Households with tiled, vinyl and sealed wooden floors want them washed while nobody is there. They need a battery-driven floor washing robot that collects loose dirt, washes the floor and takes the dirty water up again.

The user fills and empties it at a sink without taking the whole robot there, but can also carry it, filled, in one hand. Everything that clogs must come out without tools. It works indoors at 10 to 35 °C, on wet floors with mild detergent. It must not drive down a stair, and must stop when lifted.

It uses our existing 22 V, 1.25 A charger (5.5 × 2.1 mm plug) and dock, whose two contacts press from below, 100 mm apart and 55 mm behind the robot's front. It also obeys our 38 kHz infrared beacons.

We are a household appliance maker with our own assembly hall and toolroom. Contract suppliers offer sheet metal, castings, machining, plastics, rubber, wire goods, textiles, electronics and coatings.

| Target | Value |
|---|---|
| Yearly volume | 100,000 |
| Factory cost | at most 110 US dollars |
| Height, to pass under cupboards | at most 100 mm |
| Gap between chair legs to pass | 420 mm |
| Mass, dry | at most 4.5 kg |
| Cleaning solution carried | 0.95 kg |
| Run on one charge | 0.75 h at 45 W |
| Supply | 14.4 V nominal |
| Scrubbed width | at least 250 mm |
| Unscrubbed strip at a wall, one side | at most 15 mm |
| Speed | at least 0.25 m/s |
| Floor trims to cross | 3 mm |
| Laid water picked up | at least 60% |
| Safety | IEC 60335-1 and 60335-2-2 |

# The design

**Water, height and outline**

I start with the water, because it takes the most room. 0.95 litre goes out and at least 60% comes back, so clean and dirty sides together need about 1.5 litres. A drawer over half the plan of a 370 mm robot would be 28 mm deep inside, and would fit under 100 mm. But its air and water ports would have to slide across their seals, and battery and filter would need a lid of their own. I make most of the top the tank instead. It closes downward onto foam rings, and opening it uncovers battery, filter, debris port and the cleaning head's release.

The tank swings up 80 degrees on a cradle at the rear, then slides out. Its main floor is at 56 mm, with wells at the rear that reach lower, and its flat top is at 85 mm. At 83 mm the clean side would take only about 0.9 litre; 2 mm more over some 385 cm² add 0.077 litre, which makes about 0.98. Only under the hinge cap does the top stay at 83 mm, so that the cap keeps its stiff rim. The beacon receiver needs a view all round, so its turret is the highest point, at 90 mm. The flat top lies below the tank's own rim, at 86.5 mm, and so hides nothing more from it.

The outline is round. The cleaning head takes the middle of the belly, so the drive axle lies 56 mm behind the centre. Turning on the spot, the front sweeps a radius of 190 + 56 = 246 mm. The front corners of a square body of the same width would sweep 308 mm.

**Washing in one pass**

Two scrubbing discs of 125 mm would cover 250 mm, but take 125 mm of length. One 32 mm roller needs a tunnel about 60 mm long. I place it off-centre to the right, so its tufts cover about 282 mm and end some 10 mm inside the robot's widest point.

A cloth would have to soak up 0.57 litre, so I lift the water by suction behind the roller. The standpipe ends 76 mm above the floor, which takes 1000 × 9.81 × 0.076 = 0.75 kPa. A 62 mm impeller at 15,000 rpm has a tip speed of 49 m/s. At half of ρu² that gives about 1.4 kPa. The same fan's exhaust blows loose dirt along a channel ahead of the roller to a second port. That port's pipe narrows to 7 mm inside the tank, to keep vacuum for the squeegee. I estimate 1.1 kPa at a flooded squeegee, still to be tested.

The solution pump has two small diaphragm chambers on one rocker. Each stroke is 1.75 mm and moves about 0.13 ml; two strokes a turn at 90 rpm give 23 ml a minute, or about 21 after losses.

**Driving over a trim**

Filled, the robot weighs 3.9 + 0.95 = 4.85 kg, or 48 N. The worst case for the drive is a 3 mm trim with all the weight on the two 50 mm wheels: 24 N × 11.9 mm = 0.29 N m each. A brushed 385 motor gives 8 mN m. Three gear stages of 12 to 34 teeth would make 0.14 N m and 0.85 m/s, too weak and too fast. Four stages, 64 to 1 at 68% efficiency, make 0.35 N m and 0.30 m/s.

Each wheel is cupped over its bearings, so the middle of the tread lies over the outer bush. That bush sees 24 N / (6 × 6 mm) = 0.7 MPa. The module swings on two trunnions. A spring gives about 6 N at the wheel, falling to some 2.5 N at full drop, so that the wheel follows a hollow; the filled robot rides on the stops, which also presses the squeegee's lips about 1 mm onto the floor.

The brush uses a 385 motor too, with a longer shaft, through 13.4 to 1: 0.08 N m, or 5 N at the bristle tips, and 600 rpm at a somewhat lighter load. Pinions and cluster gears are common to wheels and brush, so eleven gears per robot come from two tools. The cost aim settles this, and brushed motors over brushless ones.

The nose wheel trails 7 mm on a stem that can drop 6 mm. An optical switch sees the drop when the nose is lifted, and a magnet in the wheel shows whether the robot really moves.

**Power on a wet floor**

0.75 h at 45 W is 34 Wh. Twelve nickel-metal hydride cells of 3.5 Ah hold 50 Wh. Four lithium cells would be lighter, but the 22 V charger would put 5.5 V on each without further electronics. The mass limit allows the 750 g pack, and the cost aim prefers it.

The main board sits in its own box, sealed against the deck. Leads enter through notches below the seal, or through a raised collar in the deck. Wheel motor, low-side motor and charging leads have different plugs, so 22 V cannot reach a motor socket. The wheel motors' terminals lie close to the swing axis and move only about 4 mm. Hoses are 2.5 × 4 mm silicone on barbs.

**Making 100,000 a year**

At this volume the structural plastics are injection moulded. The large shells are ABS with walls of 2 to 2.8 mm, ribs of about 1.4 mm and 0.6 degrees of draft on most faces. ABS shrinks little, and the tank's halves can be hot-plate welded. Gear cases are glass-filled nylon, to hold their centres beside a warm motor. Axle and stem are cold-headed stainless steel; turning the axle's 3 mm stub from 6 mm bar would cut away three quarters of the metal there.

Chassis and deck meet over a diagonal of √(123² + 270²) = 297 mm. If they shrink 0.145% apart, that is 0.43 mm. So one round socket places the deck, a slot with ±0.55 mm along the diagonal stops it turning, and two loose sockets only guide.

**Order of assembly, and the user's order**

Nozzles, wheel modules, gearbox, fan, pump and board go into the chassis from above, and the nose wheel from below. The head slides in from the right. The deck comes down over its posts and four screws shut it, before the base is turned over for four more. Bumper carrier, panel and bumper follow, and their leads are plugged in through a hatch. Filter, battery, port, cradle, tank and hinge cap close the stack.

The user presses one button and a spring pushes the head about 16 mm out. The brush's pointed tang finds its slot at any angle when the head goes back. Squeegee, filter, battery and debris port pull out by hand.

**Check against the brief**

- Volume: the processes suit 100,000 a year; cycle and assembly times have to be worked out.
- Cost: not costed; parts and labour must be priced against 110 dollars before release. Shared gears and motors, nickel cells and headed pins serve it.
- Height: met, 90 mm. Chair legs: met, 371 mm over the longest line.
- Dry mass: met, 3.9 kg.
- Solution: room for it met by calculation, filling to be tested. The clean side takes about 0.98 litre, and 0.95 litre lasts 45 minutes at 21 ml a minute. But if the tank is filled hanging by its handle, water rises only to the lower edge of the filling neck. Some 50 cm² ahead of it, about 20 mm deep, keep 0.1 litre of air, which leaves 0.88 litre, or 42 minutes. To get 0.95 litre in, the user must lean the tank well over, underside up. To spare them that, the neck must move forward or the clean side grow.
- Run: met by calculation, 50 Wh against 34 Wh, at 14.4 V.
- Scrubbed width: met, 282 mm. Wall strip: 10 mm with the bumper touching the wall, which leaves under 5 mm for the gap the robot keeps; to be tested.
- Speed: met, 0.30 m/s.
- Trims: the lowest hard points, the nozzle tips, clear the floor by about 3.4 mm when loaded, little more than the trim. Torque suffices; wet grip and the drag of lips and bristles are to be tested.
- Pick-up: to be tested. The dirty side reads full at about 0.65 litre, so picking up over 68% of 0.95 litre stops the run early. It needs more room or higher probes.
- Loose dirt: to be tested; how to keep pieces over 7 mm out of the debris pipe is still to be settled.
- Charger, dock and beacons: socket, pad spacing and receiver match; to be tested together.
- Stairs: to be tested forwards; missed in reverse, where nothing looks for an edge. Each rear arm of the chassis needs a drop sensor that stops the robot. Its seat beside the deck's post, which stands in the arm, and its lead's way over the roller's tunnel have to be worked out. As the arms lie 52 mm from the middle and the wheels 145 mm, a wheel can reach a slanting edge first, so the controller also lets the robot back only along the track it has just driven, to be tested on slanting edges too.
- Carrying by the handle, stopping when lifted, 10 to 35 °C with detergent, safety standards: to be tested. Stopping is missed with only the tail lifted: the nose wheel stays down and its switch sees nothing, so each wheel module needs a drop switch.
- Filling and emptying at a sink: met by the layout.
- Clearing without tools: met for brush, squeegee, filter and debris port; missed for the nozzles, whose 0.45 mm jets can clog and which are screwed in under the deck, for the nose wheel, whose clip lies under the deck too, for the solution strainer, which is glued into the tank, and for the debris pipe's throat, moulded in one with it. The jets need tips that twist out from below, the nose wheel a fork it snaps out of, the strainer a plug of its own in the sump, one more seal to test, and the throat a loose insert. How the tips keep their seal and aim, and how firmly the fork must grip, has to be worked out.

One weak spot I can't accept: the three drop sensors all sit in the front bumper, so reversing is unguarded. The others stay open too. The debris port's rubber rim hangs only about 2 mm above the floor when loaded, so a trim or a larger crumb must bend it; its 3.5 mm wall must get thinner there. The bumper, at 2 to 3 N over 4 mm, senses a knock but doesn't cushion it, so its stops need soft buffers. The deck is only 1.5 mm thick over each tyre, and its strength there must be calculated. Leaning on the open tank with 10 N loads each hinge cap screw with an estimated 150 N; pull-out tests must show that the bosses hold it.

**Blind at the tail**

The model that follows still lacks the rear drop sensors, the wheels' drop switches, the parts that clear by hand and the other changes named above. The sensors hold up the release, as 4.85 kg could land on someone on the stairs; all of these must be in before the moulds are cut.

design.py (build123d, millimetres) builds the pieces and their assembly, and ends with product, the parts list, where each made piece names the folder of its shop programs. Its other words: bodies: what moves as one, the first standing still; joins: how the copies of a body hold; joints: a tree, each at 0 in the pose drawn; after: joints that move first; holds_by: the pair that keeps a setting, or hand, or load; lifted: off the floor for this move; stops: copies that meet at the end of a range; loops: pins that close a linkage; couples: gears, screws, belts and cables; followers: pushed along until they touch; rolls: how it runs on the floor; springs: their two ends; cables: drawn only; order: each copy with the way it comes from, and how far; show: about six seconds of the product at work; comes_out: pulls right out; along: threaded on before the wire is fixed; bends: pressed aside as the other moves; yearly: how many are made in a year; spec: the ratings, loads, sizes and flows of such a product; drives: what moves each axis; tools: tool points with their payload. Part 1 of 4:

FILE: design.py
"""Floor washing robot. It travels toward -y; its left side is +x."""

import math
from functools import cache

from build123d import *


# Mouldings and their screws
WALL, THIN, RIB, DRAFT, LEAD_IN = 2.5, 2, 1.4, 0.6, 0.35
EDGE_R, BLEND_R = 1.2, 3
PILOT, CLEAR, BOSS = 2.3, 3.2, 6.2  # 2.9 thread-forming screws
SMALL_PILOT, SMALL_CLEAR, SMALL_BOSS, LUG = 1.75, 2.4, 5.2, 2.1  # 2.2 thread-forming screws
PIN, PIN_TIGHT, PIN_FREE = 3, 2.97, 3.1  # ISO 2338 pins

# Heights above the floor
UNDERSIDE, RIM, DECK, TANK_UNDER, TANK_TOP = 7, 41, 54.5, 56, 85
FLOOR, CEILING, WELD = UNDERSIDE + WALL, DECK - WALL, TANK_UNDER + THIN

# Chassis and deck
BASE_R, BASE_TUCK, NOSE_R, SHOULDER_Y = 179, 5, 164, -34
DECK_R, DECK_LEAN = 177.5, 10
BASE_BACK, TAIL_OUT, TAIL_IN, TAIL_END, TAIL_ROOT = 90.5, 62, 42, 163, 84
BAY_Y, STEP_HALF, STEP_Z = 70.5, 92, RIM + WALL  # the base makes room for the tank's wells
DECK_SCREWS = [(-116, -98), (160, 14), (99, 80), (-99, 80)]  # from below
DECK_PILOTS, PILOT_Z = [(71, -135), (-71, -135), (52, 135), (-52, 135)], (22, 38)  # screws from above, in sockets that guide the deck down
TALL_BOSS, PILOT_PLAY, PILOT_WALL = 7, 0.1, 2.15  # the posts and their sockets
PILOT_FLOAT, DECK_CLEAR = 1, 3.8  # room in the far sockets and round the deck's screws, as deck and chassis shrink unequally
FLOOR_DRAINS, KERB = [(x, 58) for x in (-50, -32, 0, 32, 50)] + [(-25, -42), (-80, -95)], 1
JACK_Y, JACK_Z, JACK_OUT, JACK_IN = -4, 25, 177, 174.2  # 5.5 x 2.1 barrel socket
DOCK_PADS, DOCK_PAD = [(50, -135), (-50, -135)], (16, 22, 0.8)
SERIAL_AT, SERIAL_D, SERIAL_Z = (-81, -82), 12, 52  # mini-DIN socket
HARNESS_AT, HARNESS_SLOT, HARNESS_TURN, TANK_PADS = (-84, -116.8), (14, 8), -14, [(38, -60), (155, 24)]
HATCH_SEAT, HATCH_LAND, HATCH_SCREWS = 51, 3.5, [(-101.5, -88), (-22.5, -88)]
PLUNGER_AT, PLUNGER_D, PLUNGER_STEM, PLUNGER_SEAT, PLUNGER_LIFT = (23.5, -111.5), 9, 6, 36, 8  # it pops the unlatched tank up; it stands beside the latch, which takes its force
PLUNGER_FOOT = PLUNGER_SEAT - WALL - PLUNGER_LIFT

# Bumper
BUMPER_Y, BUMPER_R, BUMPER_BAND, BUMPER_TOP, BUMPER_SPAN, BUMPER_TRAVEL = -2, 188, (151, 164.5), 84, 80, 4
CREASE, BUMPER_TUCK, BUMPER_WALL, BUMPER_BORE = 32, 1.4, 2.8, 184.6
TAB_PITCH, TAB_WIDE, TAB_HIGH = 13.2, 12, 2
WINDOW_SPANS, WINDOW_Z = [(-12.6, -6.8), (6.8, 20)], (26.5, 30.5)  # across the wall sensor's line of sight
TURRET_Y, TURRET_D, COLLAR_D, TURRET_Z = -166.5, 19, 23, (82.3, 86, 88.6, 90)
SHELF, SHELF_R, SHELF_SPAN = DECK + 0.2, (153.5, 176.5), 74
SHELF_TOP = SHELF + WALL
CARRIER_SCREW_R, CARRIER_SCREW_ANGLES = 170.5, (-70, -22, 22, 70)
GUIDES, GUIDE_D, GUIDE_YAW = [(0, -155), (100, -118), (-100, -118)], 5.8, 1.6
SENSOR_R, CLIFF_ANGLES, WALL_ANGLE = 172.3, (-61, 0, 61), -45
CLIFF_SENSOR, WALL_SENSOR, SENSOR_LUG, CLIFF_Z, WALL_Z = (16, 6), (26, 6), 3.6, 20, 33  # housings and their sockets' mouths
RETURN_X, RETURN_Y, RETURN_Z = (52, -52), (-148, -128), 60.5  # bumper springs
OPTO_X, OPTO_Y, OPTO_LUG = (-34, 0, 34), -141, 13.5

# Control panel
PANEL_Z, PANEL_R, PANEL_HALF, TRIM, TRIM_HIGH, FILM = 80, 155, 116, 3, 0.9, 0.5
SEAM_Y, SEAM_R, SEAM_GAP = -118, 350, 1.5
KEY_X, KEY_Y = 14, -133
PANEL_SCREWS, PANEL_FOOT = [(70, -123), (-70, -123)], 62
KEY_BOARD_Z, KEY_BOARD, KEY_BOARD_SCREWS = 72, (-52, 52, -143, -122.5), [(34, -133), (-34, -133)]
LAMP_X = (41, 45, 49, -45)  # three warning lamps and the light sensor under the film

# Tank
TANK_R, SKIRT, TANK_RIM, RIM_TOP = 181, 41.5, (152, 164.5), 86.5
TANK_NOSE_Y, TANK_NOSE_R = BUMPER_Y + BUMPER_TRAVEL, BUMPER_BAND[0] - 1.3
TANK_FLOOR_R, LEDGE_R = 175.3, 174
RECESS_HALF, RECESS_BACK, RECESS_FOOT, RECESS_Z = 46, -41, -60, 63.5
NOTCH_HALF, NOTCH_Y, SADDLE_TOP, TANK_BACK = 26, -97, 76.8, (150, 158)
LOBE_X, LOBE_Y, LOBE_Z = 63.5, 93, 8
WELL_FRONT, BRIDGE_Z, KEEL_HALF, SUMP_Y = BAY_Y + 2.5, STEP_Z + 1.2, 38.4, 128
# Clean solution lies inside this line. Dirty water lies behind it and along both sides
LEFT_ARM, LOBE_EDGE, LOBE_SIDE = (99.5, -48), LOBE_Y + THIN / 2, LOBE_X + THIN / 2
DIVIDER = [(-96, -200), (-96, -44), (-108, -32), (-108, 29), (-139, 45), (-116, LOBE_EDGE), (-LOBE_SIDE, LOBE_EDGE), (-LOBE_SIDE, SUMP_Y),
           (LOBE_SIDE, SUMP_Y), (LOBE_SIDE, LOBE_EDGE), (116, LOBE_EDGE), (132, 65), (LEFT_ARM[0], 55), LEFT_ARM, (200, LEFT_ARM[1]), (200, -200)]
BAFFLES, BAFFLE_TOP = [((-127, -26), 22), ((-139, 2), 50), ((-152, 45), 20), ((-141, 74), 21), ((155, 2), 22), ((154, 26), 20), ((146, 65), 21)], 71  # middle and width
FILL_AT, DRAIN_Y, DRAIN_Z, PLUG_D, PLUG_NECK = (-70, -74), TANK_BACK[1] + 0.8, 36, 24, 3.3
VALVE_AT, VALVE_SEAT, BALL_D, VALVE_LIFT, VALVE_PLAY, CAGE_TOP = (-95, 35), 6.4, 8, 1.5, 1, 73
BALL_Z = WELD + math.sqrt(BALL_D**2 - VALVE_SEAT**2) / 2 + VALVE_LIFT
VENT_AT, VENT_TOP, STANDPIPE_TOP, FULL_Z = (85, 50), 76, 76, 70
PROBES, STRAINER_AT = [(108, 38), (108, 48)], (-10, 82)

# Handle and latch
HANDLE_HALF, HANDLE_BACK, HANDLE_TOP, HANDLE_THICK, HANDLE_PUSH = 45, -71, 85.5, 2.5, 16.8
DOTS, DOT_PITCH, DOT_Y = 5, 5, -77
HANDLE_PIVOT, HANDLE_PIN, HANDLE_SPRINGS = (-108, 72.2), (4, 50), [(32, -88), (-32, -88)]
CHEEK_X, HEEL_Y, HEEL_Z, PUSH_STOP = (11.5, 13.9), -99, 56.9, (39.5, -96.2)
SADDLE_SCREWS = [(side * 20.5, HANDLE_PIVOT[0] + 5.2) for side in (1, -1)]
KEEPER, KEEPER_Y, KEEPER_Z, KEEPER_SCREW_X = (21, 10, 1.5), -103.5, 61.5, 6.5
HOOK_HALF, HOOK_FOOT, HOOK_CATCH, HOOK_RAMP, HOOK_WEB = 6, DECK + 0.5, 1.8, 2.2, (-112, -108.9)  # the ramp begins so far ahead of the keeper, and the catch ends so far under it

# Tank hinge
CAP_TOP, CAP_FRONT, CAP_CORNER, CAP_SHOULDER = 88, 98, (49, 106), (60.5, 152)
CAP_BED = 83  # the tank's top is lower under the cap, which leaves room for the cap's rim
HINGE_Y, HINGE_Z, HINGE_PIN, HINGE_OPEN = 155, 26, (4, 22), 80
CRADLE_HALF, CRADLE_R, CRADLE_FRONT, CRADLE_Z = 41.5, 176, 86.5, (UNDERSIDE, TANK_UNDER - 0.2)
CRADLE_SLOPE, CRADLE_RIBS, CRADLE_RIB = 5, (104, 148), 1  # its floor and the tank's keel form a wedge, which comes free at once
KEEL_Z = CRADLE_Z[0] + WALL + CRADLE_RIB + 0.2
CAP_SCREWS = [(20, 164.5), (-20, 164.5)]
CAP_RIB_PITCH = 10  # a rib behind each of the cap's bosses, and one to either side

# Battery: twelve sub-C cells
BATTERY, BATTERY_Y, BATTERY_Z = (136, 96, 27), 14, 44
BATTERY_CONTACTS, BATTERY_PEGS, CONTACT_SEAT, CONTACT_Z = [(-12, 50), (0, 50), (12, 50)], [(50, 50), (-50, 50)], 2.3, BATTERY_Z + 4
CLIP_WIDE, CLIP_BARB, CLIP_LEDGE = 16, 1.1, BATTERY_Z + 6  # the pack's two clips

# Spur gears: 20 degree involute, pinions shifted out and wheels in
MODULE, SHIFT, BACKLASH = 0.7, 0.3, 0.12
PINION, GEAR, BRUSH_GEAR = 12, 34, 20
STAGE, LAST_STAGE = MODULE * (PINION + GEAR) / 2, MODULE * (PINION + BRUSH_GEAR) / 2
GEAR_FACE, CLUSTER_LONG, PINION_LONG = 3.5, 9, 4.6
MOTOR_D, MOTOR_LONG, MOTOR_SHAFT, MOTOR_SCREW, MOTOR_TAB = 27.7, 37.8, 2.3, 8, 11  # 385 can, M2.5 at 16

# Wheel modules; their own z runs outward along the axle from the motor's face
WHEEL_D, TYRE, TREAD_SLITS, AXLE_Y, MOTOR_FACE_X, SWING_X, WHEEL_DROP = 50, 2.5, 32, 56, 110.5, 84, 11
AXLE_Z = WHEEL_D / 2
WHEEL_SINK = 1.2  # degrees: it stands with lips and bristles just touching; its weight sinks it so far, and presses them 0.7 to 1.1 mm
TYRE_ROOM = (3, 1.5)  # over the tread and beside it
CASE_HALF, CASE_DEEP, SLEEVE_LONG, TRUNNION_D = 16.2, 21, 31, 5
CASE_EARS = [(-19.5, 0), (28, 13.5), (28, -13.5)]
CLUSTER_Z, WHEEL_GEAR_Z, BUSH_Z, SEAL_Z, SQUARE_Z, WHEEL_Z = (2.7, 7.6, 11.8), 16.7, (21, 31), 37.3, (40.2, 45.5), (25.5, 43.5)
JOURNAL, WHEEL_BUSH, SQUARE, SPRING_SEAT, ENCODER = 6, (10, 6), 4.2, (8, 17.8), (16, 4.5)
LIP_WIDE, LIP_DEEP = 1, 1.2  # the covers of the gear cases have a lip, set in sealant

# Nose wheel
NOSE_Y, NOSE_TRAIL, NOSE_WHEEL, NOSE_DROP = -138, 7, (24, 12), 6
WELL_HALF, WELL_ROOF, FORK_Z, STEM_BOSS, STEM_D, STEM_TOP = 23, 38.4, (25.5, 28, 33), (33.2, 44), 4, 61
CLIP_Z, CLIP_GROOVE, MAGNET, MAGNET_R = STEM_BOSS[1] + NOSE_DROP, (3.2, 0.65), (6, 3), 6.5
HALL_AT, HALL = (0, -109), (8, 5, 8)

# Cleaning head
BRUSH_Y, BRUSH_D, BRUSH_X, AXLE_D, AXLE_X = -4, 32, (-175.8, 113.9), 5, (-180.3, 134.5)
BRUSH_Z = BRUSH_D / 2
HEAD_X, HEAD_BOTTOM, HEAD_TOP, HEAD_SHOULDER, HEAD_PLAY = (-180.5, 117), FLOOR + 0.3, 38, 33, 0.4
TUNNEL_END, RAIL_X = 119, (-160, -68, 20, 95)
SQUEEGEE_X, SQUEEGEE_Y, RISER = (-174, 114), (17.5, 24.7), (-134, -116, 18.5, 23.5)
SQUEEGEE_TOP, SQUEEGEE_LIP, BOOT_WALL, BOOT_PRESS = HEAD_BOTTOM + 6, 1.2, 1.2, 0.7
NOTCH_PITCH, NOTCH, CHANNEL_LOW, END_VENT = 13, (1.6, 2), 5, 3.5  # the squeegee's inlets, and its channel's height at the far end
SPREADER_Y, SPREADER_BACK = -27.4, (2.4, 4.4)
RELEASE_X, RELEASE_Z, BUTTON_X, PAWL_X, RELEASE_PUSH = -122, 46.5, -140, -104, 8
RELEASE_CUP, PAWL_TIP, PAWL_LEAN = (-112, 42, 43.5), HEAD_TOP - 1.7, 25
EJECT_D, EJECT_AT, EJECT_X = 6, (21.1, SQUEEGEE_TOP + 3.2), (RAIL_X[-1] + 0.65, TUNNEL_END + 0.15)
TANG, TANG_POINT = (13, 1.6), 0.7  # the axle's driven end: long and thick

# Brush drive; its own x and y are the robot's y and z
BRUSH_FACE_X, BRUSH_CASE_DEEP, BRUSH_FEET_Y, BRUSH_FOOT_X, BRUSH_FOOT_Z = 130, 17.3, (-61, 15.5), 141.5, 30
LAST_ANGLE, TRAIN_ANGLE = 120, 163
BRUSH_EARS = [(-48, 19.5), (-21, 47), (7.5, 22)]
BRUSH_CLUSTER_Z, BRUSH_GEAR_Z = (16.5, 11.5), (2.4, 7.7)
HUB_MOUTH, HUB_SLEEVE, BRUSH_BUSH = -7.6, (8, 10), (14, 6)

# Air path
FAN_AT, FAN_D, FAN_BLADES, EYE_D, SCROLL_Z = (65, -82), 62, 11, 30, (36.5, 49.6)
FAN_EARS, SPOUT, SPOUT_D, SPOUT_Z = [(-33, 31), (-30, -38), (30, -39)], (53, 2.5), 20, 16
FAN_MOTOR, FAN_SCREW, FAN_SEAL = (33, 23), 8.5, (6, 2)
JET_AT, JET_Z, JET_FLAT = (FAN_AT[0] + SPOUT[0], FAN_AT[1] + SPOUT[1]), 4, (9.2, 13)
PORT_AT, PORT_D, PORT_LEAN = (-134, -58), 24, 25
PORT_TOP = (PORT_AT[0] + (DECK - UNDERSIDE) * math.tan(math.radians(PORT_LEAN)), PORT_AT[1])
CHANNEL_END, CHANNEL_WIDE, CHANNEL_TOP = (-124, -59), 18, 10
STRIPS = [((-114, -48.5), 218, -4.5), ((-118, -73), 44, -48)]  # start, length, heading
STRIP_Y, STRIP_GROOVE = 1.6, (2.2, 3.5)
HOOD_TOP, FILTER, FILTER_FLANGE = 64, (106, 130, -17, 15), 1.5
SEAL_GAP, FOAM, FLANGE, THROAT_D = TANK_UNDER - DECK, 2.2, 1.2, 7
SEAL_SEAT, THICK_FOAM = DECK - 2, 5  # the rings at port, riser and lance lie sunk; they follow the tank through the latch's play and the deck's give
SEAT_UNDER = SEAL_SEAT - FLANGE - THIN

# Liquid path
PUMP_X, PUMP_Y, PUMP_Z, CHAMBER_X, CHAMBER_D, PORT_X = -25, -47, 29, 13, 14, 3.8
PUMP_SCREWS = [(x, y) for x in (-23.5, 23.5) for y in (-7.5, 7.5)]
PUMP_TIES = [(0, y) for x, y in PUMP_SCREWS[:2]]  # screws from below hold the plates together between the chambers
ROCKER_Z, CAM_X, CAM_THROW, PUMP_FACE, PUMP_MOTOR, PUMP_SCREW = 11, 37, 2.5, -14, (20, 42), 7.5
BARB_D, BARB_RISE, BARB_BORE, HOSE_D = 3.1, 0.2, 1, 4  # for 2.5 x 4 silicone hose
DUCKBILL, DUCKBILL_SEAT, JET_D = (4.6, 4), 4.25, 0.45
DUCKBILL_FLANGE, BILL_ROOM, STAKED_LIP = 1, 3.4, (3, 0.6)  # the lip over an outlet valve: its bore and thickness
NOZZLES = [((-148, -40), -5), ((112, -59), 173)]  # place and aim
NOZZLE_LUG, NOZZLE_SEAT, NOZZLE_TAIL = (0, -7.2), 3.7, 7.5
LANCE_BARB_Z, LANCE_SEAT, LANCE_LUG, ELECTRODE_R = 46.5, 50, (-10.5, 0), 1.8
FEED_Y_AT = (-62, -85)

# Main board
BOARD_Z, BOARD_THICK = 25, 1.6
BOARD = [(-8, -64), (-91, -64), (-106, -79), (-106, -106), (-86, -124.5), (-29, -124.5), (-29, -107), (-8, -107)]
BOARD_SCREWS = [(-100, -84), (-13, -102), (-34, -119.5), (-84, -119.5)]
BOX_Z, BOX_PLAY, LEAD_Z = (20, 44), 0.6, 42.2  # its box, and the height at which leads pass under the box's seal
# Upright JST headers: VH for the battery, XH for charger and dock, PH for motors (three ways for the wheels, two for the others), ZH for signals. Those of the deck, bumper and panel lie under the hatch.
HEADERS = {
    "battery": (-63, -71), "charger": (-52, -68.5), "dock": (-43, -68.5), "left motor": (-76, -68.5), "right motor": (-87, -68.5), "brush": (-35, -68.5), "fan": (-25, -68.5), "pump": (-15, -68.5),
    "serial": (-88.5, -93.5), "electrodes": (-79, -93.5), "right cliff": (-70, -93.5), "wall": (-61, -93.5), "right bumper": (-52, -93.5), "nose drop": (-43, -93.5), "probes": (-34.5, -93.5),
    "left bumper": (-89, -99), "middle cliff": (-80, -99), "beacon": (-71, -99), "left cliff": (-62, -99), "keys": (-44, -99),
    "hall": (-23.5, -93.5), "left encoder": (-14, -93.5), "right encoder": (-99.5, -93.5),
}
# Notches in the box's rim: the middle of each, on the rear wall or on the front one, and its width
REAR_WALL, FRONT_WALL = BOARD[0][1] + BOX_PLAY + THIN / 2, BOARD[-1][1] - BOX_PLAY - THIN / 2
NOTCHES = {
    "right motor": (-87, REAR_WALL, 4), "right encoder": (-82, REAR_WALL, 2.2), "left motor": (-76, REAR_WALL, 4), "electrodes": (-71, REAR_WALL, 3), "battery": (-63, REAR_WALL, 10),
    "charger": (-52, REAR_WALL, 4), "probes": (-41, REAR_WALL, 3), "brush": (-35, REAR_WALL, 4), "left encoder": (-20, REAR_WALL, 2.2),
    "dock": (-24.5, FRONT_WALL, 4), "hall": (-20, FRONT_WALL, 2.2), "fan": (-15.5, FRONT_WALL, 4), "pump": (-10, FRONT_WALL, 4),
}
KEY_HEADER, PLUG_DEEP, XH_PITCH, SOUNDER = (-17, -129), 4, 2.5, (-37, -109)

# Wires of 0.5, 0.35 and 0.1 mm2, three-core and four-core cable, and their bend radius in diameters
BATTERY_WIRE, MOTOR_WIRE, FINE_WIRE, SENSOR_CABLE, KEY_CABLE, BEND = 1.6, 1.3, 1, 1.7, 1.9, 3.3


# Outlines. Each is a function that gives its wire, grown by so much all round.
def poly(*corners, on_axis=False):
    """Corners (x, y) or (x, y, radius). on_axis keeps corners at x = 0 there, for a section that is revolved."""
    points = [Vector(c[0], c[1]) for c in corners]
    turn = math.copysign(1, sum(a.cross(b).Z for a, b in zip(points, points[1:] + points[:1])))

    def wire(grow=0):
        runs = []
        for k, corner in enumerate(corners):
            before, after = (points[k] - points[k - 1]).normalized(), (points[(k + 1) % len(points)] - points[k]).normalized()
            out = Vector(before.Y + after.Y, -before.X - after.X) * turn / (1 + before.dot(after))
            at = points[k] + out * grow
            if on_axis and corner[0] == 0:
                at = Vector(0, at.Y)
            if len(corner) == 2:
                runs.append([at])
                continue
            radius = max(corner[2] + grow * turn * math.copysign(1, before.cross(after).Z), 0.2)
            half = math.acos(before.dot(after)) / 2
            reach = radius * math.tan(half)
            runs.append([at - before * reach, at + (after - before).normalized() * radius * (1 / math.cos(half) - 1), at + after * reach])
        edges = []
        for run, following in zip(runs, runs[1:] + runs[:1]):
            if len(run) == 3:
                edges.append(Edge.make_three_point_arc(*run))
            if (following[0] - run[-1]).length > 1e-6:
                edges.append(Edge.make_line(run[-1], following[0]))
        return Wire(edges)

    return wire


def section(*corners):
    return poly(*corners, on_axis=True)


def rect(x0, x1, y0, y1, radius=0):
    return poly(*[(x, y, radius) if radius else (x, y) for x, y in ((x0, y0), (x1, y0), (x1, y1), (x0, y1))])


def tile(at, wide, deep, radius=0, angle=0):
    """A rectangle about its middle."""
    return lambda grow=0: rect(-wide / 2, wide / 2, -deep / 2, deep / 2, radius)(grow).moved(Location((*at, 0), angle))


def disc(d, at=(0, 0)):
    return lambda grow=0: Wire.make_circle(d / 2 + grow, Plane((*at, 0)))


def discs(d, places):
    return [disc(d, at) for at in places]


def slot(a, b, d):
    """Round ends about a and b."""
    middle, angle = ((a[0] + b[0]) / 2, (a[1] + b[1]) / 2), math.degrees(math.atan2(b[1] - a[1], b[0] - a[0]))
    return tile(middle, math.dist(a, b) + d, d, d / 2, angle)


def flatted(d, flat):
    """A shaft or bore with a flat so far from its middle, toward +y."""

    def wire(grow=0):
        r, y = d / 2 + grow, flat + grow
        x = math.sqrt(r * r - y * y)
        return Wire([Edge.make_three_point_arc((-x, y), (0, -r), (x, y)), Edge.make_line((x, y), (-x, y))])

    return wire


def hexagon(flats):
    return poly(*[polar(flats / math.sqrt(3), 60 * k) for k in range(6)])


def teeth(count, shift):
    """A spur gear with a tooth along +x."""
    pitch = MODULE * count / 2
    base, tip, root = pitch * math.cos(math.radians(20)), pitch + MODULE * (1 + shift), pitch - MODULE * (1.25 - shift)
    involute = lambda r: math.tan(math.acos(base / r)) - math.acos(base / r)
    thick = MODULE * (math.pi / 2 + 2 * shift * math.tan(math.radians(20))) - BACKLASH / 2
    half = lambda r: math.degrees(thick / 2 / pitch + involute(pitch) - involute(max(r, base)))
    flank = [max(base, root), (max(base, root) + tip) / 2, tip]
    edges = []
    for k in range(count):
        at = 360 * k / count
        up, down = [polar(r, at - half(r)) for r in flank], [polar(r, at + half(r)) for r in flank[::-1]]
        edges += [Edge.make_three_point_arc(*up), Edge.make_line(up[-1], down[0]), Edge.make_three_point_arc(*down)]
        gap = [down[-1], polar(root, at + half(root)), polar(root, at + 360 / count - half(root)), polar(flank[0], at + 360 / count - half(root))]
        edges += [Edge.make_line(a, b) for a, b in zip(gap, gap[1:]) if math.dist(a, b) > 1e-6]
    return lambda grow=0: Wire(edges)


def polar(r, angle, centre=(0, 0)):
    return centre[0] + r * math.cos(math.radians(angle)), centre[1] + r * math.sin(math.radians(angle))


def ahead(r, angle):
    """A place on the bumper, so many degrees from straight ahead toward the left."""
    return polar(r, angle - 90, (0, BUMPER_Y))


def moved(places, by):
    return [(x + by[0], y + by[1]) for x, y in places]


# Features. An outline has its true size at start and narrows toward end by its draft; a negative draft widens it.
ACROSS, ALONG = Plane.YZ, Plane.XZ


def prism(outline, start, end, draft=DRAFT, grow=0, on=Plane.XY):
    first = outline(grow).moved(on.offset(start).location)
    if not draft:
        return Solid.extrude(Face(first), on.z_dir * (end - start))
    last = outline(grow - abs(end - start) * math.tan(math.radians(draft))).moved(on.offset(end).location)
    return Solid.make_loft([first, last], ruled=True)


def revolved(outline, grow=0, at=(0, 0)):
    return Solid.revolve(Face(outline(grow).moved(ALONG.location)), 360, Axis.Z).moved(Pos(*at, 0))


def pad(outlines, start, end, draft=DRAFT, grow=0, on=Plane.XY, mode=Mode.ADD):
    add([prism(o, start, end, draft, grow, on) for o in (outlines if isinstance(outlines, list) else [outlines])], mode=mode)


def pocket(outlines, start, end, draft=DRAFT, grow=0, on=Plane.XY):
    pad(outlines, start, end, draft, grow, on, Mode.SUBTRACT)


def trim(outline, start, end, draft=DRAFT, grow=0, on=Plane.XY):
    pad(outline, start, end, draft, grow, on, Mode.INTERSECT)


def holes(d, places, start, end, on=Plane.XY):
    pocket(discs(d, places), start, end, 0, on=on)


def lead_in(outlines, mouth, way):
    """A chamfer at the mouth of holes that run up (way 1) or down (-1)."""
    pocket(outlines, mouth, mouth + way * (LEAD_IN + 0.1), 45, LEAD_IN)


def bosses(places, root, top, floor, d=BOSS, pilot=PILOT):
    """Screw bosses from root to top, with their pilots down to floor."""
    pad(discs(d, places), top, root, -DRAFT)
    pocket(discs(pilot + 0.1, places), top, floor, 0.52)
    lead_in(discs(pilot + 0.1, places), top, 1 if floor > top else -1)


def barb(start, end, on=Plane.XY, at=(0, 0), rise=BARB_RISE):
    """A hose tail with a barb."""
    neck = end - math.copysign(3, end - start)
    pad(disc(BARB_D, at), start, neck, 0, on=on)
    pad(disc(BARB_D, at), neck, end, 8, rise, on)


def ring(outline, start, end, outer, inner, draft=DRAFT):
    """A wall between two growths of an outline."""
    return prism(outline, start, end, draft, outer) - prism(outline, start, end, -draft, inner)


def blended(outline, rows):
    """A solid through an outline at several heights: (height, growth)."""
    return Solid.make_loft([outline(grow).moved(Pos(0, 0, z)) for z, grow in rows], ruled=True)


def cylinder(d, start, end, bore=0):
    with BuildPart() as part:
        pad(disc(d), start, end, 0)
        if bore:
            holes(bore, [(0, 0)], start, end)
    return part.part


# Outlines that several pieces share
BASE_PLAN = poly((-200, -200), (200, -200), (200, BASE_BACK), (TAIL_OUT, BASE_BACK, 3), (TAIL_OUT, TAIL_END), (TAIL_IN, TAIL_END), (TAIL_IN, BAY_Y, 4),
                 (-TAIL_IN, BAY_Y, 4), (-TAIL_IN, TAIL_END), (-TAIL_OUT, TAIL_END), (-TAIL_OUT, BASE_BACK, 3), (-200, BASE_BACK))
STEP = rect(-STEP_HALF, STEP_HALF, BAY_Y - 0.5, 200, 4)
APRON = poly((-TAIL_IN - 1.5, BAY_Y - 1.5, 5.5), (TAIL_IN + 1.5, BAY_Y - 1.5, 5.5), (TAIL_IN + 1.5, 108), (-TAIL_IN - 1.5, 108))
BOX = poly(*BOARD)
HATCH = poly((-30, -67, 3), (-86, -67, 5), (-94, -75, 5), (-94, -99, 4), (-76, -103.5, 20), (-30, -103.5, 3))
HATCH_EARS = [slot(at, (at[0] - math.copysign(5, at[0] + 60), at[1]), 7.4) for at in HATCH_SCREWS]
HARNESS = tile(HARNESS_AT, *HARNESS_SLOT, 3, HARNESS_TURN)
STRIP_GROOVES = [tile(polar(STRIP_Y, way + 90, polar(long / 2, way, at)), long + 0.2, STRIP_GROOVE[0], angle=way) for at, long, way in STRIPS]
WELL = poly((-WELL_HALF, -190), (WELL_HALF, -190), (WELL_HALF, NOSE_Y + WELL_HALF, 22), (-WELL_HALF, NOSE_Y + WELL_HALF, 22))
CHANNEL = slot(JET_AT, CHANNEL_END, CHANNEL_WIDE)
ARCH = poly((27.3, 0), (26.7, HEAD_SHOULDER, 2), (10.5, HEAD_SHOULDER), (4, HEAD_TOP, 20), (-25.3, HEAD_TOP, 21), (-26, 0))
LIP = poly((-31.2, 0), (-24, 0), (-24, 16.5), (-31, 16.5))
RAILS = [rect(x - 7, x + 7, *ys) for x in RAIL_X for ys in ((-31.7, -29.2), (25.3, 27.9))]
CAP_WINDOW = poly((-11.6, -11), (11.6, -11), (14.4, 13.3, 12), (-14.4, 13.3, 12))
BATTERY_PLAN = tile((0, BATTERY_Y), *BATTERY[:2], 6)
BATTERY_ROOM = tile((0, BATTERY_Y - 1.7), BATTERY[0] + 3.5, BATTERY[1] + 7, 6)
HOOD = poly((46, -100.5, 17), (78, -100.5, 16), (136, -26, 14), (136, 22, 6), (100, 22, 6), (100, -31, 14), (46, -72, 16))
HOOD_ROOM_TOP = HOOD_TOP + FILTER_FLANGE + SEAL_GAP
SEAM = disc(2 * SEAM_R, (0, SEAM_Y + SEAM_R))
CAP_PLAN = poly((0, CAP_FRONT, 250), (*CAP_CORNER, 5), (*CAP_SHOULDER, 60), (CAP_SHOULDER[0] + 0.5, 200), (-CAP_SHOULDER[0] - 0.5, 200), (-CAP_SHOULDER[0], CAP_SHOULDER[1], 60), (-CAP_CORNER[0], CAP_CORNER[1], 5))
KEYS = [poly(*[(side * (KEY_X + x), KEY_Y + y, r) for x, y, r in ((-9, -9.5, 8), (5.5, -8, 8), (11.5, 0, 5.5), (5.5, 8, 8), (-9, 9.5, 8))]) for side in (1, -1)]
SCROLL = poly((33.6, -2), (33.6, 34.5, 31), (-38, 34.5, 35), (-38, -41, 37), (20, -41, 45), (67, 1.4, 9.5), (53.6, 16.2, 9.5))
SECOND_AT = polar(LAST_STAGE, LAST_ANGLE, (BRUSH_Y, BRUSH_Z))
FIRST_AT, BRUSH_MOTOR_AT = polar(STAGE, TRAIN_ANGLE, SECOND_AT), polar(2 * STAGE, TRAIN_ANGLE, SECOND_AT)
BRUSH_CASE = [slot(BRUSH_MOTOR_AT, SECOND_AT, 30), slot(SECOND_AT, (BRUSH_Y, BRUSH_Z), 20.4)]
DRIVE_CASE = rect(-17.5, STAGE + 15, -CASE_HALF, CASE_HALF, 15)


# The base
def hull(inset, end, radius=BASE_R, lean=BASE_TUCK):
    """The base from its widest line, the seam between chassis and deck, down or up to end."""
    start = RIM - math.copysign(0.5, end - RIM) * bool(inset)
    with BuildPart() as part:
        pad(disc(2 * radius), start, end, lean, -inset)
        trim(rect(-200, 200, SHOULDER_Y, 200), start, end, 1, -inset)
        pad(disc(2 * NOSE_R), start, end, 1, -inset)
        trim(BASE_PLAN, start, end, 1, -inset)
    return part.part


def tunnel(grow):
    """The room for the cleaning head, grown by so much."""
    with BuildPart() as part:
        pad([ARCH, LIP], -195, TUNNEL_END + 10, 0, HEAD_PLAY + grow, ACROSS)
        trim(rect(-190, TUNNEL_END + 0.4 + grow, -50, 50), 0, 50)
    return part.part


def wheel_opening(side):
    return poly(*[(side * x, y) for x, y in ((76, 42), (106.5, 42), (106.5, 38.3), (133, 38.3), (133, 30.7), (157.5, 30.7), (157.5, 72), (149.5, 87.3), (106.5, 87.3), (106.5, 70), (76, 70))])


TRUNNION_SEATS = [(side * SWING_X, AXLE_Y + way * 18.7) for side in (1, -1) for way in (1, -1)]
RELEASE_SEATS = [(RELEASE_X, BRUSH_Y + way * 5.5) for way in (1, -1)]
TALL_BOSSES = [(moved(FAN_EARS, FAN_AT), SCROLL_Z[0]), ([(BRUSH_FOOT_X, y) for y in BRUSH_FEET_Y], BRUSH_FOOT_Z), (DECK_PILOTS, PILOT_Z[1])]
PORT_HOLE = tile((PORT_AT[0] + 1.3, PORT_AT[1]), 30, PORT_D - 0.1, 11.9)
NOZZLE_SCREWS = [polar(NOZZLE_LUG[1], aim + 90, at) for at, aim in NOZZLES]
AXLE_NOTCH = rect(TUNNEL_END - 1, TUNNEL_END + 4, BRUSH_Y - 4, BRUSH_Y + 4)


def saddle_cut(x, z, d):
    """A round-bottomed slot that opens upward."""
    return poly((x - d / 2 + 0.02, z - d / 2, d / 2 - 0.05), (x + d / 2 - 0.02, z - d / 2, d / 2 - 0.05), (x + d / 2 + 0.2, z + 12), (x - d / 2 - 0.2, z + 12))


@cache
def make_chassis():
    outside = hull(0, UNDERSIDE)
    with BuildPart() as part:
        add(outside)
        add(hull(WALL, FLOOR), mode=Mode.SUBTRACT)
        # The floor runs on under the tank's keel, to the cradle's tongue. The arms end in ribbed skids.
        bay = prism(rect(-TAIL_IN, TAIL_IN, BAY_Y, 200, 4), RIM, FLOOR, 0.52)
        add(prism(APRON, RIM, UNDERSIDE) - bay - prism(rect(-TAIL_IN - 2, TAIL_IN + 2, TAIL_ROOT, 220, 42), UNDERSIDE, FLOOR, 0))
        pad([tile((side * x, 150), RIB, 18) for side in (1, -1) for x in (47, 52, 57)], UNDERSIDE, UNDERSIDE - 0.8, 5)
        # Head tunnel, nose well and debris channel rise from the floor
        add(tunnel(WALL) & outside)
        add(prism(WELL, UNDERSIDE, WELL_ROOF + WALL, grow=WALL) & outside)
        pad(CHANNEL, FLOOR - 1, CHANNEL_TOP + WALL, 3, WALL)
        pad(disc(SPOUT_D + 5, JET_AT), FLOOR, SPOUT_Z + 4)
        pad(STRIP_GROOVES, FLOOR - 1, UNDERSIDE + STRIP_GROOVE[1] + THIN + 0.3, 3, THIN + 0.2)
        # Splash walls beside the wheel wells, with a notch for the leads
        pad([tile((side * (TAIL_OUT - 3), 60), THIN + 0.4, 64) for side in (1, -1)], FLOOR, RIM - 0.1)
        pocket([tile((side * (TAIL_OUT - 3), 52), 6, 30) for side in (1, -1)], 13, RIM, -3)
        # Ribs on the floor, gussets round the nose and webs in the tail
        ribs = [prism(tile((x, -134), RIB, 60), 16, FLOOR - 1, -DRAFT) for x in (-100, -62, 62, 100)] + [prism(tile((side * 68, -105), 120, RIB), 15, FLOOR - 1, -DRAFT) for side in (1, -1)]
        ribs += [prism(tile(polar(NOSE_R - 4, a - 90), RIB, 10, angle=a), RIM - 6, FLOOR - 1, -DRAFT) for a in (-58, -45, -15, 15, 36, 48, 58)]
        ribs += [prism(tile((side * 52, y), 20, RIB), RIM - 1, FLOOR - 1, -DRAFT) for side in (1, -1) for y in (104, 120, 147)]
        ribs += [prism(rect(x - RIB / 2, x + RIB / 2, 29, BAY_Y - 1.5), 28, FLOOR - 1, -DRAFT) for x in (-38, -22, 22, 38)]
        add(ribs[0].fuse(*ribs[1:]) & hull(WALL / 2, UNDERSIDE + WALL / 2))
        # Suction riser, and the seats of the release lever
        pad(rect(*RISER, 2), HEAD_SHOULDER + 1, SEAT_UNDER - 0.1, grow=BOOT_WALL + THIN + 0.3)
        pad([tile(at, 8, THIN + 0.4) for at in RELEASE_SEATS], HEAD_TOP, RELEASE_Z + 1.5)
        pocket(saddle_cut(RELEASE_X, RELEASE_Z, 3.2), -BRUSH_Y - 8, -BRUSH_Y + 8, 0, on=ALONG)
        pad(tile((BUTTON_X - 2, BRUSH_Y), 14, 7), HEAD_TOP + 1, RIM + 0.5, 3)
        pad(tile((RELEASE_CUP[0], BRUSH_Y), THIN, 6), HEAD_TOP + 1, RELEASE_CUP[1])
        add(tunnel(0), mode=Mode.SUBTRACT)
        pocket(WELL, UNDERSIDE, WELL_ROOF)
        pocket(CHANNEL, UNDERSIDE, CHANNEL_TOP, 3)
        pocket(disc(SPOUT_D + 0.1, JET_AT), UNDERSIDE, SPOUT_Z + 5, -DRAFT)
        pad(rect(JET_AT[0] + JET_FLAT[0], JET_AT[0] + 11, JET_AT[1] - 4.6, JET_AT[1] + 4.6), JET_FLAT[1], UNDERSIDE, -DRAFT)
        pocket(PORT_HOLE, UNDERSIDE, CHANNEL_TOP + 4, DRAFT)
        pocket(rect(*RISER, 2), HEAD_SHOULDER, CEILING, -DRAFT, BOOT_WALL + 0.1)
        pocket(tile((PAWL_X + 0.3, BRUSH_Y), 8, 8), HEAD_TOP - 1, RIM + 1, 0)
        pocket(AXLE_NOTCH, UNDERSIDE, BRUSH_Z + 4)
        pocket([wheel_opening(1), wheel_opening(-1), rect(TUNNEL_END + 3.2, 151, BRUSH_Y - 13, BRUSH_Y + 11)], UNDERSIDE, FLOOR, 0)
        # Rails under the head, each below a window
        pad(RAILS, UNDERSIDE, FLOOR, 0)
        pocket(RAILS, FLOOR, RIM, -DRAFT)
        # Wheel module seats and drop stops
        pad([tile(at, 13, 3.4) for at in TRUNNION_SEATS], FLOOR, AXLE_Z + 5)
        for x, y in TRUNNION_SEATS:
            pocket(saddle_cut(x, AXLE_Z, TRUNNION_D + 0.15), -y - 2, -y + 2, 0, on=ALONG)
        pad([tile((side * 129.5, AXLE_Y + CASE_EARS[0][0]), 6, 2.4) for side in (1, -1)], FLOOR, 13)
        # Nose wheel's bearing
        pad(disc(8.2, (0, NOSE_Y)), WELL_ROOF + 1, STEM_BOSS[0])
        pad(disc(8.2, (0, NOSE_Y)), WELL_ROOF + 1, STEM_BOSS[1])
        holes(STEM_D + 0.1, [(0, NOSE_Y)], *STEM_BOSS)
        lead_in(disc(STEM_D + 0.1, (0, NOSE_Y)), STEM_BOSS[0], 1)
        # Posts and bosses
        pad(discs(10, DECK_SCREWS), RIM, FLOOR, -DRAFT)
        pocket(discs(6.4, DECK_SCREWS), RIM - WALL, UNDERSIDE, -DRAFT)
        holes(DECK_CLEAR, DECK_SCREWS, RIM - WALL, RIM)
        for places, top in TALL_BOSSES:
            bosses(places, FLOOR, top, top - 9, TALL_BOSS)
            pocket(discs(3.4, places), top - 10.5, UNDERSIDE, -DRAFT)
        bosses(BOARD_SCREWS, FLOOR, BOX_Z[0], FLOOR + 2.5)
        bosses(moved(PUMP_SCREWS, (PUMP_X, PUMP_Y)), CHANNEL_TOP + 0.5, PUMP_Z, CHANNEL_TOP + 3.2, 5.8)
        add([prism(disc(6.2, at), FLOOR, CHANNEL_TOP + 0.5) - prism(CHANNEL, UNDERSIDE, CHANNEL_TOP, 3) for at in moved(PUMP_SCREWS, (PUMP_X, PUMP_Y))])
        holes(5.1, [at for at, aim in NOZZLES], UNDERSIDE, FLOOR)
        bosses(NOZZLE_SCREWS, FLOOR, FLOOR + NOZZLE_SEAT, UNDERSIDE + 1.2, SMALL_BOSS, SMALL_PILOT)
        # Drains, the strips' grooves, and seats for the dock pads, Hall switch and hose fork
        holes(4, [*DOCK_PADS, *FLOOR_DRAINS, PLUNGER_AT], UNDERSIDE, FLOOR)
        pocket(STRIP_GROOVES, UNDERSIDE, UNDERSIDE + STRIP_GROOVE[1])
        pocket([tile(at, *DOCK_PAD[:2], 2) for at in DOCK_PADS], UNDERSIDE, UNDERSIDE + DOCK_PAD[2] / 2, 0, 0.1)
        add(ring(tile(HALL_AT, *HALL[:2], 1), FLOOR, FLOOR + 3, 1.4, 0.05))
        pad([tile((FEED_Y_AT[0], FEED_Y_AT[1] + side * 5.3), 6, 1.5) for side in (1, -1)], FLOOR, FLOOR + 4)
        # Charging socket's seat and the hinge pin's holes
        pad(rect(JACK_IN - 0.2, JACK_IN + 1.8, JACK_Y - 9, JACK_Y + 9), 14, JACK_Z + 8.5)
        pocket(disc(12, (JACK_Y, JACK_Z)), JACK_OUT, BASE_R + 1, -3, on=ACROSS)
        holes(8.1, [(JACK_Y, JACK_Z)], JACK_IN - 1, JACK_OUT, ACROSS)
        holes(HINGE_PIN[0] - 0.04, [(HINGE_Y, HINGE_Z)], -TAIL_OUT, TAIL_OUT, ACROSS)
    return part.part


PEG_WINDOWS = [rect(x - 2, x + 2, RETURN_Y[1] - 3.5, RETURN_Y[1]) for x in RETURN_X]
KEEPER_SCREWS = [(side * KEEPER_SCREW_X, KEEPER_Y) for side in (1, -1)]
LANCE_SCREW = moved([LANCE_LUG], VALVE_AT)[0]
CLIP_WINDOWS = [tile((0, BATTERY_Y + side * (BATTERY[1] / 2 + 2)), CLIP_WIDE + 2, 3.6) for side in (1, -1)]
SUSPENSION_SEATS = [(side * (MOTOR_FACE_X + SPRING_SEAT[1]), AXLE_Y + SPRING_SEAT[0]) for side in (1, -1)]


def pilot_sockets():
    """The front right socket places the deck, a slot at the rear left points at it and keeps the deck from turning, and the other two only guide."""
    front_left, front_right, rear_left, rear_right = DECK_PILOTS
    close = TALL_BOSS + PILOT_PLAY
    diagonal = math.degrees(math.atan2(rear_left[1] - front_right[1], rear_left[0] - front_right[0]))
    return [disc(close, front_right), tile(rear_left, close + PILOT_FLOAT, close, close / 2, diagonal), *discs(close + PILOT_FLOAT, [front_left, rear_right])]

@cache
def make_deck():
    with BuildPart() as part:
        add(hull(0, DECK, DECK_R, DECK_LEAN))
        add(hull(WALL, CEILING, DECK_R, DECK_LEAN) - prism(STEP, RIM, DECK, -1, WALL), mode=Mode.SUBTRACT)
        # Battery pocket. A kerb keeps drips out, the contacts stand on pedestals, and the windows for the pack's clips drain its floor.
        pad(BATTERY_PLAN, BATTERY_Z - WALL, CEILING, -1, 0.3 + WALL)
        pad(BATTERY_PLAN, DECK, DECK + KERB, 3, WALL)
        pocket(BATTERY_PLAN, BATTERY_Z, DECK + KERB, -1, 0.3)
        pocket(CLIP_WINDOWS, CLIP_LEDGE + 0.05, BATTERY_Z - WALL, -DRAFT)
        pad(discs(3.8, BATTERY_PEGS), BATTERY_Z, BATTERY_Z + 3, 3)
        pad(discs(7.5, BATTERY_CONTACTS), BATTERY_Z, CONTACT_Z - CONTACT_SEAT, 3)
        holes(3.96, BATTERY_CONTACTS, BATTERY_Z - WALL, CONTACT_Z)
        pad(discs(7.5, PROBES), CEILING, DECK - 5.5)
        holes(3.96, PROBES, DECK - 5.5, DECK)
        holes(5.1, PROBES, TANK_UNDER - CONTACT_SEAT, DECK)
        # Underside: ribs, screw bosses, keepers over the trunnions, bump stops and spring pegs
        pad([tile((side * (MOTOR_FACE_X + 7), 61), RIB, 56) for side in (1, -1)], CEILING - 4, CEILING, -DRAFT)
        bosses(DECK_SCREWS, CEILING, RIM, CEILING)
        pad(pilot_sockets(), PILOT_Z[0], CEILING, -DRAFT, PILOT_WALL)
        pocket(pilot_sockets(), PILOT_Z[1], PILOT_Z[0], -2.5)
        pocket(discs(6.4, DECK_PILOTS), PILOT_Z[1] + WALL, DECK, -DRAFT)
        holes(DECK_CLEAR, DECK_PILOTS, PILOT_Z[1], PILOT_Z[1] + WALL)
        pad([tile(at, 4.4, 2.6) for at in TRUNNION_SEATS], AXLE_Z + TRUNNION_D / 2 + 0.05, CEILING, -DRAFT)
        pad([tile(at, 11, 1.8) for at in TRUNNION_SEATS], AXLE_Z + 5.3, CEILING, -DRAFT)
        pad([tile(at, 2.6, THIN) for at in RELEASE_SEATS], RELEASE_Z + 1.6, CEILING, -DRAFT)
        pad([tile((side * (MOTOR_FACE_X + 7), AXLE_Y + 8), THIN, 12) for side in (1, -1)], AXLE_Z + CASE_HALF - 0.1 + (MOTOR_FACE_X + 8 - SWING_X) * math.radians(WHEEL_SINK), CEILING, -DRAFT)
        pad(discs(7.68, SUSPENSION_SEATS), CEILING, CEILING - 4)
        pocket(discs(4.6, SUSPENSION_SEATS), CEILING - 4, CEILING, 2)
        pad(disc(5.06, (RELEASE_CUP[0], BRUSH_Y)), CEILING, CEILING - 1.8)
        # The ceiling is hollowed over the tyres, which rise twice as far as their bump stops give
        for side in (1, -1):
            inner, outer = side * (MOTOR_FACE_X + WHEEL_Z[0] - TYRE_ROOM[1]), side * (MOTOR_FACE_X + WHEEL_Z[1] + TYRE_ROOM[1])
            pocket(disc(WHEEL_D + 2 * TYRE_ROOM[0], (AXLE_Y, AXLE_Z)), inner, outer, 0, on=ACROSS)
        # It steps down under the tank's wells, and its arms end short of the tank's swing
        pocket(STEP, STEP_Z, DECK + 1, -1)
        pocket(rect(-100, 100, TAIL_END - 3, 200), RIM, DECK, -3)
        # The plunger's well
        pad(disc(PLUNGER_D + 5, PLUNGER_AT), PLUNGER_SEAT - WALL, CEILING, -DRAFT)
        pocket(disc(PLUNGER_D + 1, PLUNGER_AT), PLUNGER_SEAT, DECK, -DRAFT)
        lead_in(disc(PLUNGER_D + 1.4, PLUNGER_AT), DECK, -1)
        holes(PLUNGER_STEM + 0.2, [PLUNGER_AT], PLUNGER_SEAT - WALL, PLUNGER_SEAT)
        # It roofs the board's box: a rib for the box's seal, the hatch's seat, and a collar for the leads from bumper and panel
        add(ring(BOX, BOX_Z[1] + SEAL_GAP, CEILING, BOX_PLAY + THIN - 0.1, BOX_PLAY + 0.1, -DRAFT))
        pad([HATCH], HATCH_SEAT - THIN, CEILING, -DRAFT, HATCH_LAND + THIN + 0.4)
        pad(HATCH_EARS, HATCH_SEAT - THIN, CEILING, -DRAFT, THIN)
        pad(discs(SMALL_BOSS, HATCH_SCREWS), HATCH_SEAT - 6.5, HATCH_SEAT - THIN, -DRAFT)
        pocket(HATCH, HATCH_SEAT, DECK, -DRAFT, HATCH_LAND + 0.4)
        pocket(HATCH_EARS, HATCH_SEAT, DECK, -DRAFT, 0.2)
        pocket(HATCH, HATCH_SEAT - THIN, HATCH_SEAT, 0)
        holes(SMALL_PILOT, HATCH_SCREWS, HATCH_SEAT - 5.4, HATCH_SEAT)
        pad(HARNESS, DECK, DECK + 4, 1, 1.5)
        pocket(HARNESS, DECK + 4, HATCH_SEAT - THIN, -DRAFT)
        # Top: bumper guides, spring seats, and bosses for switches, panel and keeper
        pad(discs(BOSS, GUIDES), CEILING, CEILING - 5.5)
        bosses(GUIDES, DECK, SHELF_TOP + 0.2, CEILING - 4, GUIDE_D)
        pad([rect(x - 5, x + 5, RETURN_Y[1], RETURN_Y[1] + WALL) for x in RETURN_X], DECK, RETURN_Z + 4)
        pocket(PEG_WINDOWS, CEILING, DECK, 0)
        pad([rect(x - 1.6, x + 1.6, RETURN_Y[1] - 3, RETURN_Y[1] + 1) for x in RETURN_X], RETURN_Z - 1.4, RETURN_Z + 1.4, 0)
        lugs = [(x, OPTO_Y + OPTO_LUG) for x in OPTO_X]
        pad(discs(SMALL_BOSS, lugs), CEILING, CEILING - 4)
        holes(SMALL_PILOT, lugs, DECK, CEILING - 2.8)
        bosses(PANEL_SCREWS, DECK, PANEL_FOOT, DECK - 0.7)
        pad(discs(SMALL_BOSS, KEEPER_SCREWS), CEILING, CEILING - 1.2)
        bosses(KEEPER_SCREWS, DECK, KEEPER_Z, CEILING, SMALL_BOSS, SMALL_PILOT)
        add((prism(HOOD, DECK, DECK + 1.2, 3, -THIN - 0.15) - prism(HOOD, DECK, DECK + 1.2, -3, -THIN - 1.5)) & prism(rect(0, 200, -55, 50), DECK, DECK + 2))  # locates the hood
        # Stops keep the shut tank from sliding off its latch, and pads keep a load on it from crushing the seals
        pad([tile((side * 19.5, NOTCH_Y - 1.7), 7, 3) for side in (1, -1)], DECK, WELD + 1.5, 1)
        pad(discs(6, [(side * x, y) for x, y in TANK_PADS for side in (1, -1)]), DECK, TANK_UNDER - 0.3, 3)
        # Openings; those of lance, riser and port have sunk seats for their foam rings
        pad([disc(19.6, VALVE_AT), disc(7, LANCE_SCREW)], CEILING, LANCE_SEAT)
        pad(rect(*RISER, 2), CEILING, SEAT_UNDER, 3, 6.6)
        pad(disc(PORT_D + 14, PORT_TOP), CEILING, SEAT_UNDER, 3)
        pocket([disc(15.6, VALVE_AT), disc(PORT_D + 10, PORT_TOP)], SEAL_SEAT, DECK, -3)
        pocket(rect(*RISER, 2), SEAL_SEAT, DECK, -3, 4.6)
        holes(8.7, [VALVE_AT], LANCE_SEAT, DECK)
        lead_in(disc(8.7, VALVE_AT), LANCE_SEAT, 1)
        holes(SMALL_PILOT, [LANCE_SCREW], LANCE_SEAT, DECK)
        pocket(rect(*RISER, 2), SEAT_UNDER, SEAL_SEAT, 0, BOOT_WALL + 0.3)
        pocket(rect(*RISER, 2), SEAL_SEAT - FLANGE, SEAL_SEAT, 0, 3.2)
        pocket(tile((PORT_TOP[0] - 2, PORT_TOP[1]), 26, PORT_D - 0.5, 11.7), SEAT_UNDER, SEAL_SEAT, 0)
        pocket(disc(PORT_D + 7.94, PORT_TOP), SEAL_SEAT - FLANGE, SEAL_SEAT, 0)
        pocket(disc(EYE_D + 13, FAN_AT), CEILING, SCROLL_Z[1] + THIN + SEAL_GAP, 0)
        pad(disc(19, (BUTTON_X, BRUSH_Y)), DECK, DECK + KERB, 3)
        pocket([disc(EYE_D + 4.4, FAN_AT), disc(16, (BUTTON_X, BRUSH_Y)), disc(STEM_D + 1, (0, NOSE_Y))], CEILING, DECK + KERB, 0)
    return part.part


def make_board_box():
    bottom, rim = BOX_Z
    with BuildPart() as part:
        pad(BOX, rim, bottom, grow=BOX_PLAY + THIN)
        pocket(BOX, rim, bottom + THIN, grow=BOX_PLAY)
        pad(discs(BOSS, BOARD_SCREWS), BOARD_Z, bottom + THIN, -DRAFT)
        holes(CLEAR, BOARD_SCREWS, bottom, BOARD_Z)
        pocket([tile((x, y), wide, THIN + 1) for x, y, wide in NOTCHES.values()], LEAD_Z - 1.1, rim, -DRAFT)
    return part.part


def make_box_seal():
    return gasket(lambda grow=0: BOX(grow - 0.1), 3.2, FOAM)


def make_hatch():
    with BuildPart() as part:
        pad(HATCH, DECK - THIN, DECK, 0, HATCH_LAND + 0.2)
        pad(HATCH_EARS, DECK - THIN, DECK, 0)
        pad(discs(7.2, HATCH_SCREWS), DECK - THIN, HATCH_SEAT, 0)
        holes(4.8, HATCH_SCREWS, DECK - 1.8, DECK)
        holes(SMALL_CLEAR, HATCH_SCREWS, HATCH_SEAT, DECK)
        # The serial socket and its cap lie sunk
        pad(disc(19.6, SERIAL_AT), DECK - THIN, SERIAL_Z - THIN, 0)
        holes(15.6, [SERIAL_AT], SERIAL_Z, DECK)
        holes(SERIAL_D + 0.1, [SERIAL_AT], SERIAL_Z - THIN, SERIAL_Z)
    return part.part


def make_hatch_seal():
    return gasket(HATCH, HATCH_LAND, FOAM)


def make_serial_cap():
    with BuildPart() as part:
        pad(disc(14.6), 0, 1.4, 0)
        pad(disc(9.9), 0, -3, 0)
        holes(7.8, [(0, 0)], 0, -3)
    return part.part


def make_plunger():
    with BuildPart() as part:
        pad(disc(PLUNGER_D), TANK_UNDER - THIN, TANK_UNDER, 0)
        pad(disc(PLUNGER_STEM), TANK_UNDER - THIN, PLUNGER_FOOT, 0.52, 0.05)
        pocket(disc(2.8), TANK_UNDER, PLUNGER_FOOT + 12)
        pocket(disc(PILOT + 0.1), PLUNGER_FOOT, PLUNGER_FOOT + 10, 0.52)
    return part.part


# The bumper
BUMPER_FLANK = [(BUMPER_R - 4, 61, 88), (BUMPER_BAND[1], BUMPER_TOP - 1.5, 1), (BUMPER_BAND[0] - 4.5, BUMPER_TOP + 0.5), (0, BUMPER_TOP + 0.5)]
BUMPER_OUTSIDE = section((0, UNDERSIDE), (BUMPER_R - BUMPER_TUCK, UNDERSIDE), (BUMPER_R, CREASE), *BUMPER_FLANK)
BUMPER_INSIDE = section((0, 0), (BUMPER_R + 4.4, 0), *BUMPER_FLANK)
WINDOWS = [rect(*span, *WINDOW_Z, 0.9) for span in WINDOW_SPANS]
WINDOW_PLANE = Plane((0, BUMPER_Y), x_dir=polar(1, WALL_ANGLE), z_dir=polar(1, WALL_ANGLE - 90))
TURRET_BOSS = poly((-24, -157), (0, -198, 16.5), (24, -157))


def behind_bumper(span):
    return poly((0, BUMPER_Y), ahead(260, span), (260, 220), (-260, 220), ahead(260, -span))


def bumper_room(inset):
    with BuildPart() as part:
        add(revolved(BUMPER_INSIDE, -inset, (0, BUMPER_Y)))
        add(prism(TURRET_BOSS, TURRET_Z[0] - inset, 40, -6, -inset) & prism(rect(-40, 40, -200, -161), 40, 90))
        trim(disc(2 * (BUMPER_BORE + BUMPER_WALL - inset), (0, BUMPER_Y)), 0, 90)
    return part.part


@cache
def make_bumper():
    screws = [ahead(CARRIER_SCREW_R, a) for a in CARRIER_SCREW_ANGLES]
    with BuildPart() as part:
        add(revolved(BUMPER_OUTSIDE, at=(0, BUMPER_Y)))
        # The turret's boss is rounded, and blends into the flank
        boss = prism(TURRET_BOSS, TURRET_Z[0], 50, -6)
        add(boss.fillet(EDGE_R, boss.edges().group_by(Axis.Z)[-1]))
        fillet(part.edges(Select.NEW), BLEND_R)
        pad(disc(COLLAR_D, (0, TURRET_Y)), TURRET_Z[0] - 1, TURRET_Z[1], 3)
        fillet(part.edges().group_by(Axis.Z)[-1], EDGE_R / 2)
        # Tabs along the lower edge
        band = prism(disc(2 * (BUMPER_R - BUMPER_TUCK), (0, BUMPER_Y)), UNDERSIDE, UNDERSIDE - TAB_HIGH, 4)
        add([band & prism(tile(ahead(BUMPER_R, k * TAB_PITCH), TAB_WIDE, 12, angle=k * TAB_PITCH), UNDERSIDE, 0, 12) for k in range(-5, 6)])
        add(bumper_room(BUMPER_WALL), mode=Mode.SUBTRACT)
        # Ribs under the top band and bosses for the carrier
        ribs = [prism(tile(ahead(168, a), 1.3, 18, angle=a), 72, BUMPER_TOP, -DRAFT) for a in (-76, -64, -58, -52, -46, -40, -34, -28, -16, -10, 10, 16, 28, 34, 40, 46, 52, 58, 64, 76)]
        ribs += [prism(tile(ahead(CARRIER_SCREW_R + 8, a), 1.3, 14, angle=a), SHELF_TOP + 0.5, BUMPER_TOP, -DRAFT) for a in CARRIER_SCREW_ANGLES]
        posts = [prism(disc(BOSS, at), SHELF_TOP, BUMPER_TOP, -DRAFT) for at in screws]
        add([rib & revolved(BUMPER_OUTSIDE, -1, (0, BUMPER_Y)) for rib in ribs + posts])
        pocket(discs(PILOT + 0.1, screws), SHELF_TOP, 71, 0.52)
        pocket(disc(2 * BUMPER_BAND[0], (0, BUMPER_Y)), 70, 90, 0)
        pocket(disc(2 * (PANEL_R + BUMPER_TRAVEL), (0, BUMPER_Y)), 70, PANEL_Z + TRIM_HIGH + 0.3)
        pocket(behind_bumper(BUMPER_SPAN - 0.2), 0, 90)
        pocket(disc(TURRET_D + 0.1, (0, TURRET_Y)), TURRET_Z[0], TURRET_Z[1] + 1, -DRAFT)
        holes(10.1, [(0, TURRET_Y)], TURRET_Z[0] - 3, TURRET_Z[0])
        pocket(WINDOWS, BUMPER_BORE - 3, BUMPER_R + 1, -5, -0.35, WINDOW_PLANE)
    return part.part


def make_turret_lens():
    with BuildPart() as part:
        pad(disc(TURRET_D), TURRET_Z[0], TURRET_Z[2])
        pocket(disc(13, (0, 0)), TURRET_Z[0], TURRET_Z[2])
    return part.part


def make_turret_cap():
    high = TURRET_Z[3] - TURRET_Z[2]
    with BuildPart() as part:
        add(revolved(section((0, -1.2), (6.4, -1.2), (6.4, 0), (TURRET_D / 2 + 0.2, 0), (TURRET_D / 2, high, 0.8), (0, high))))
    return part.part


SOCKETS = [(CLIFF_SENSOR, a, CLIFF_Z) for a in CLIFF_ANGLES] + [(WALL_SENSOR, WALL_ANGLE, WALL_Z)]
SENSOR_SCREWS = [polar(size[0] / 2 + SENSOR_LUG, angle, ahead(SENSOR_R, angle)) for size, angle, mouth in SOCKETS]
PEG_NOTCHES = [rect(x - 2, x + 2, RETURN_Y[0], RETURN_Y[0] + 6) for x in RETURN_X]
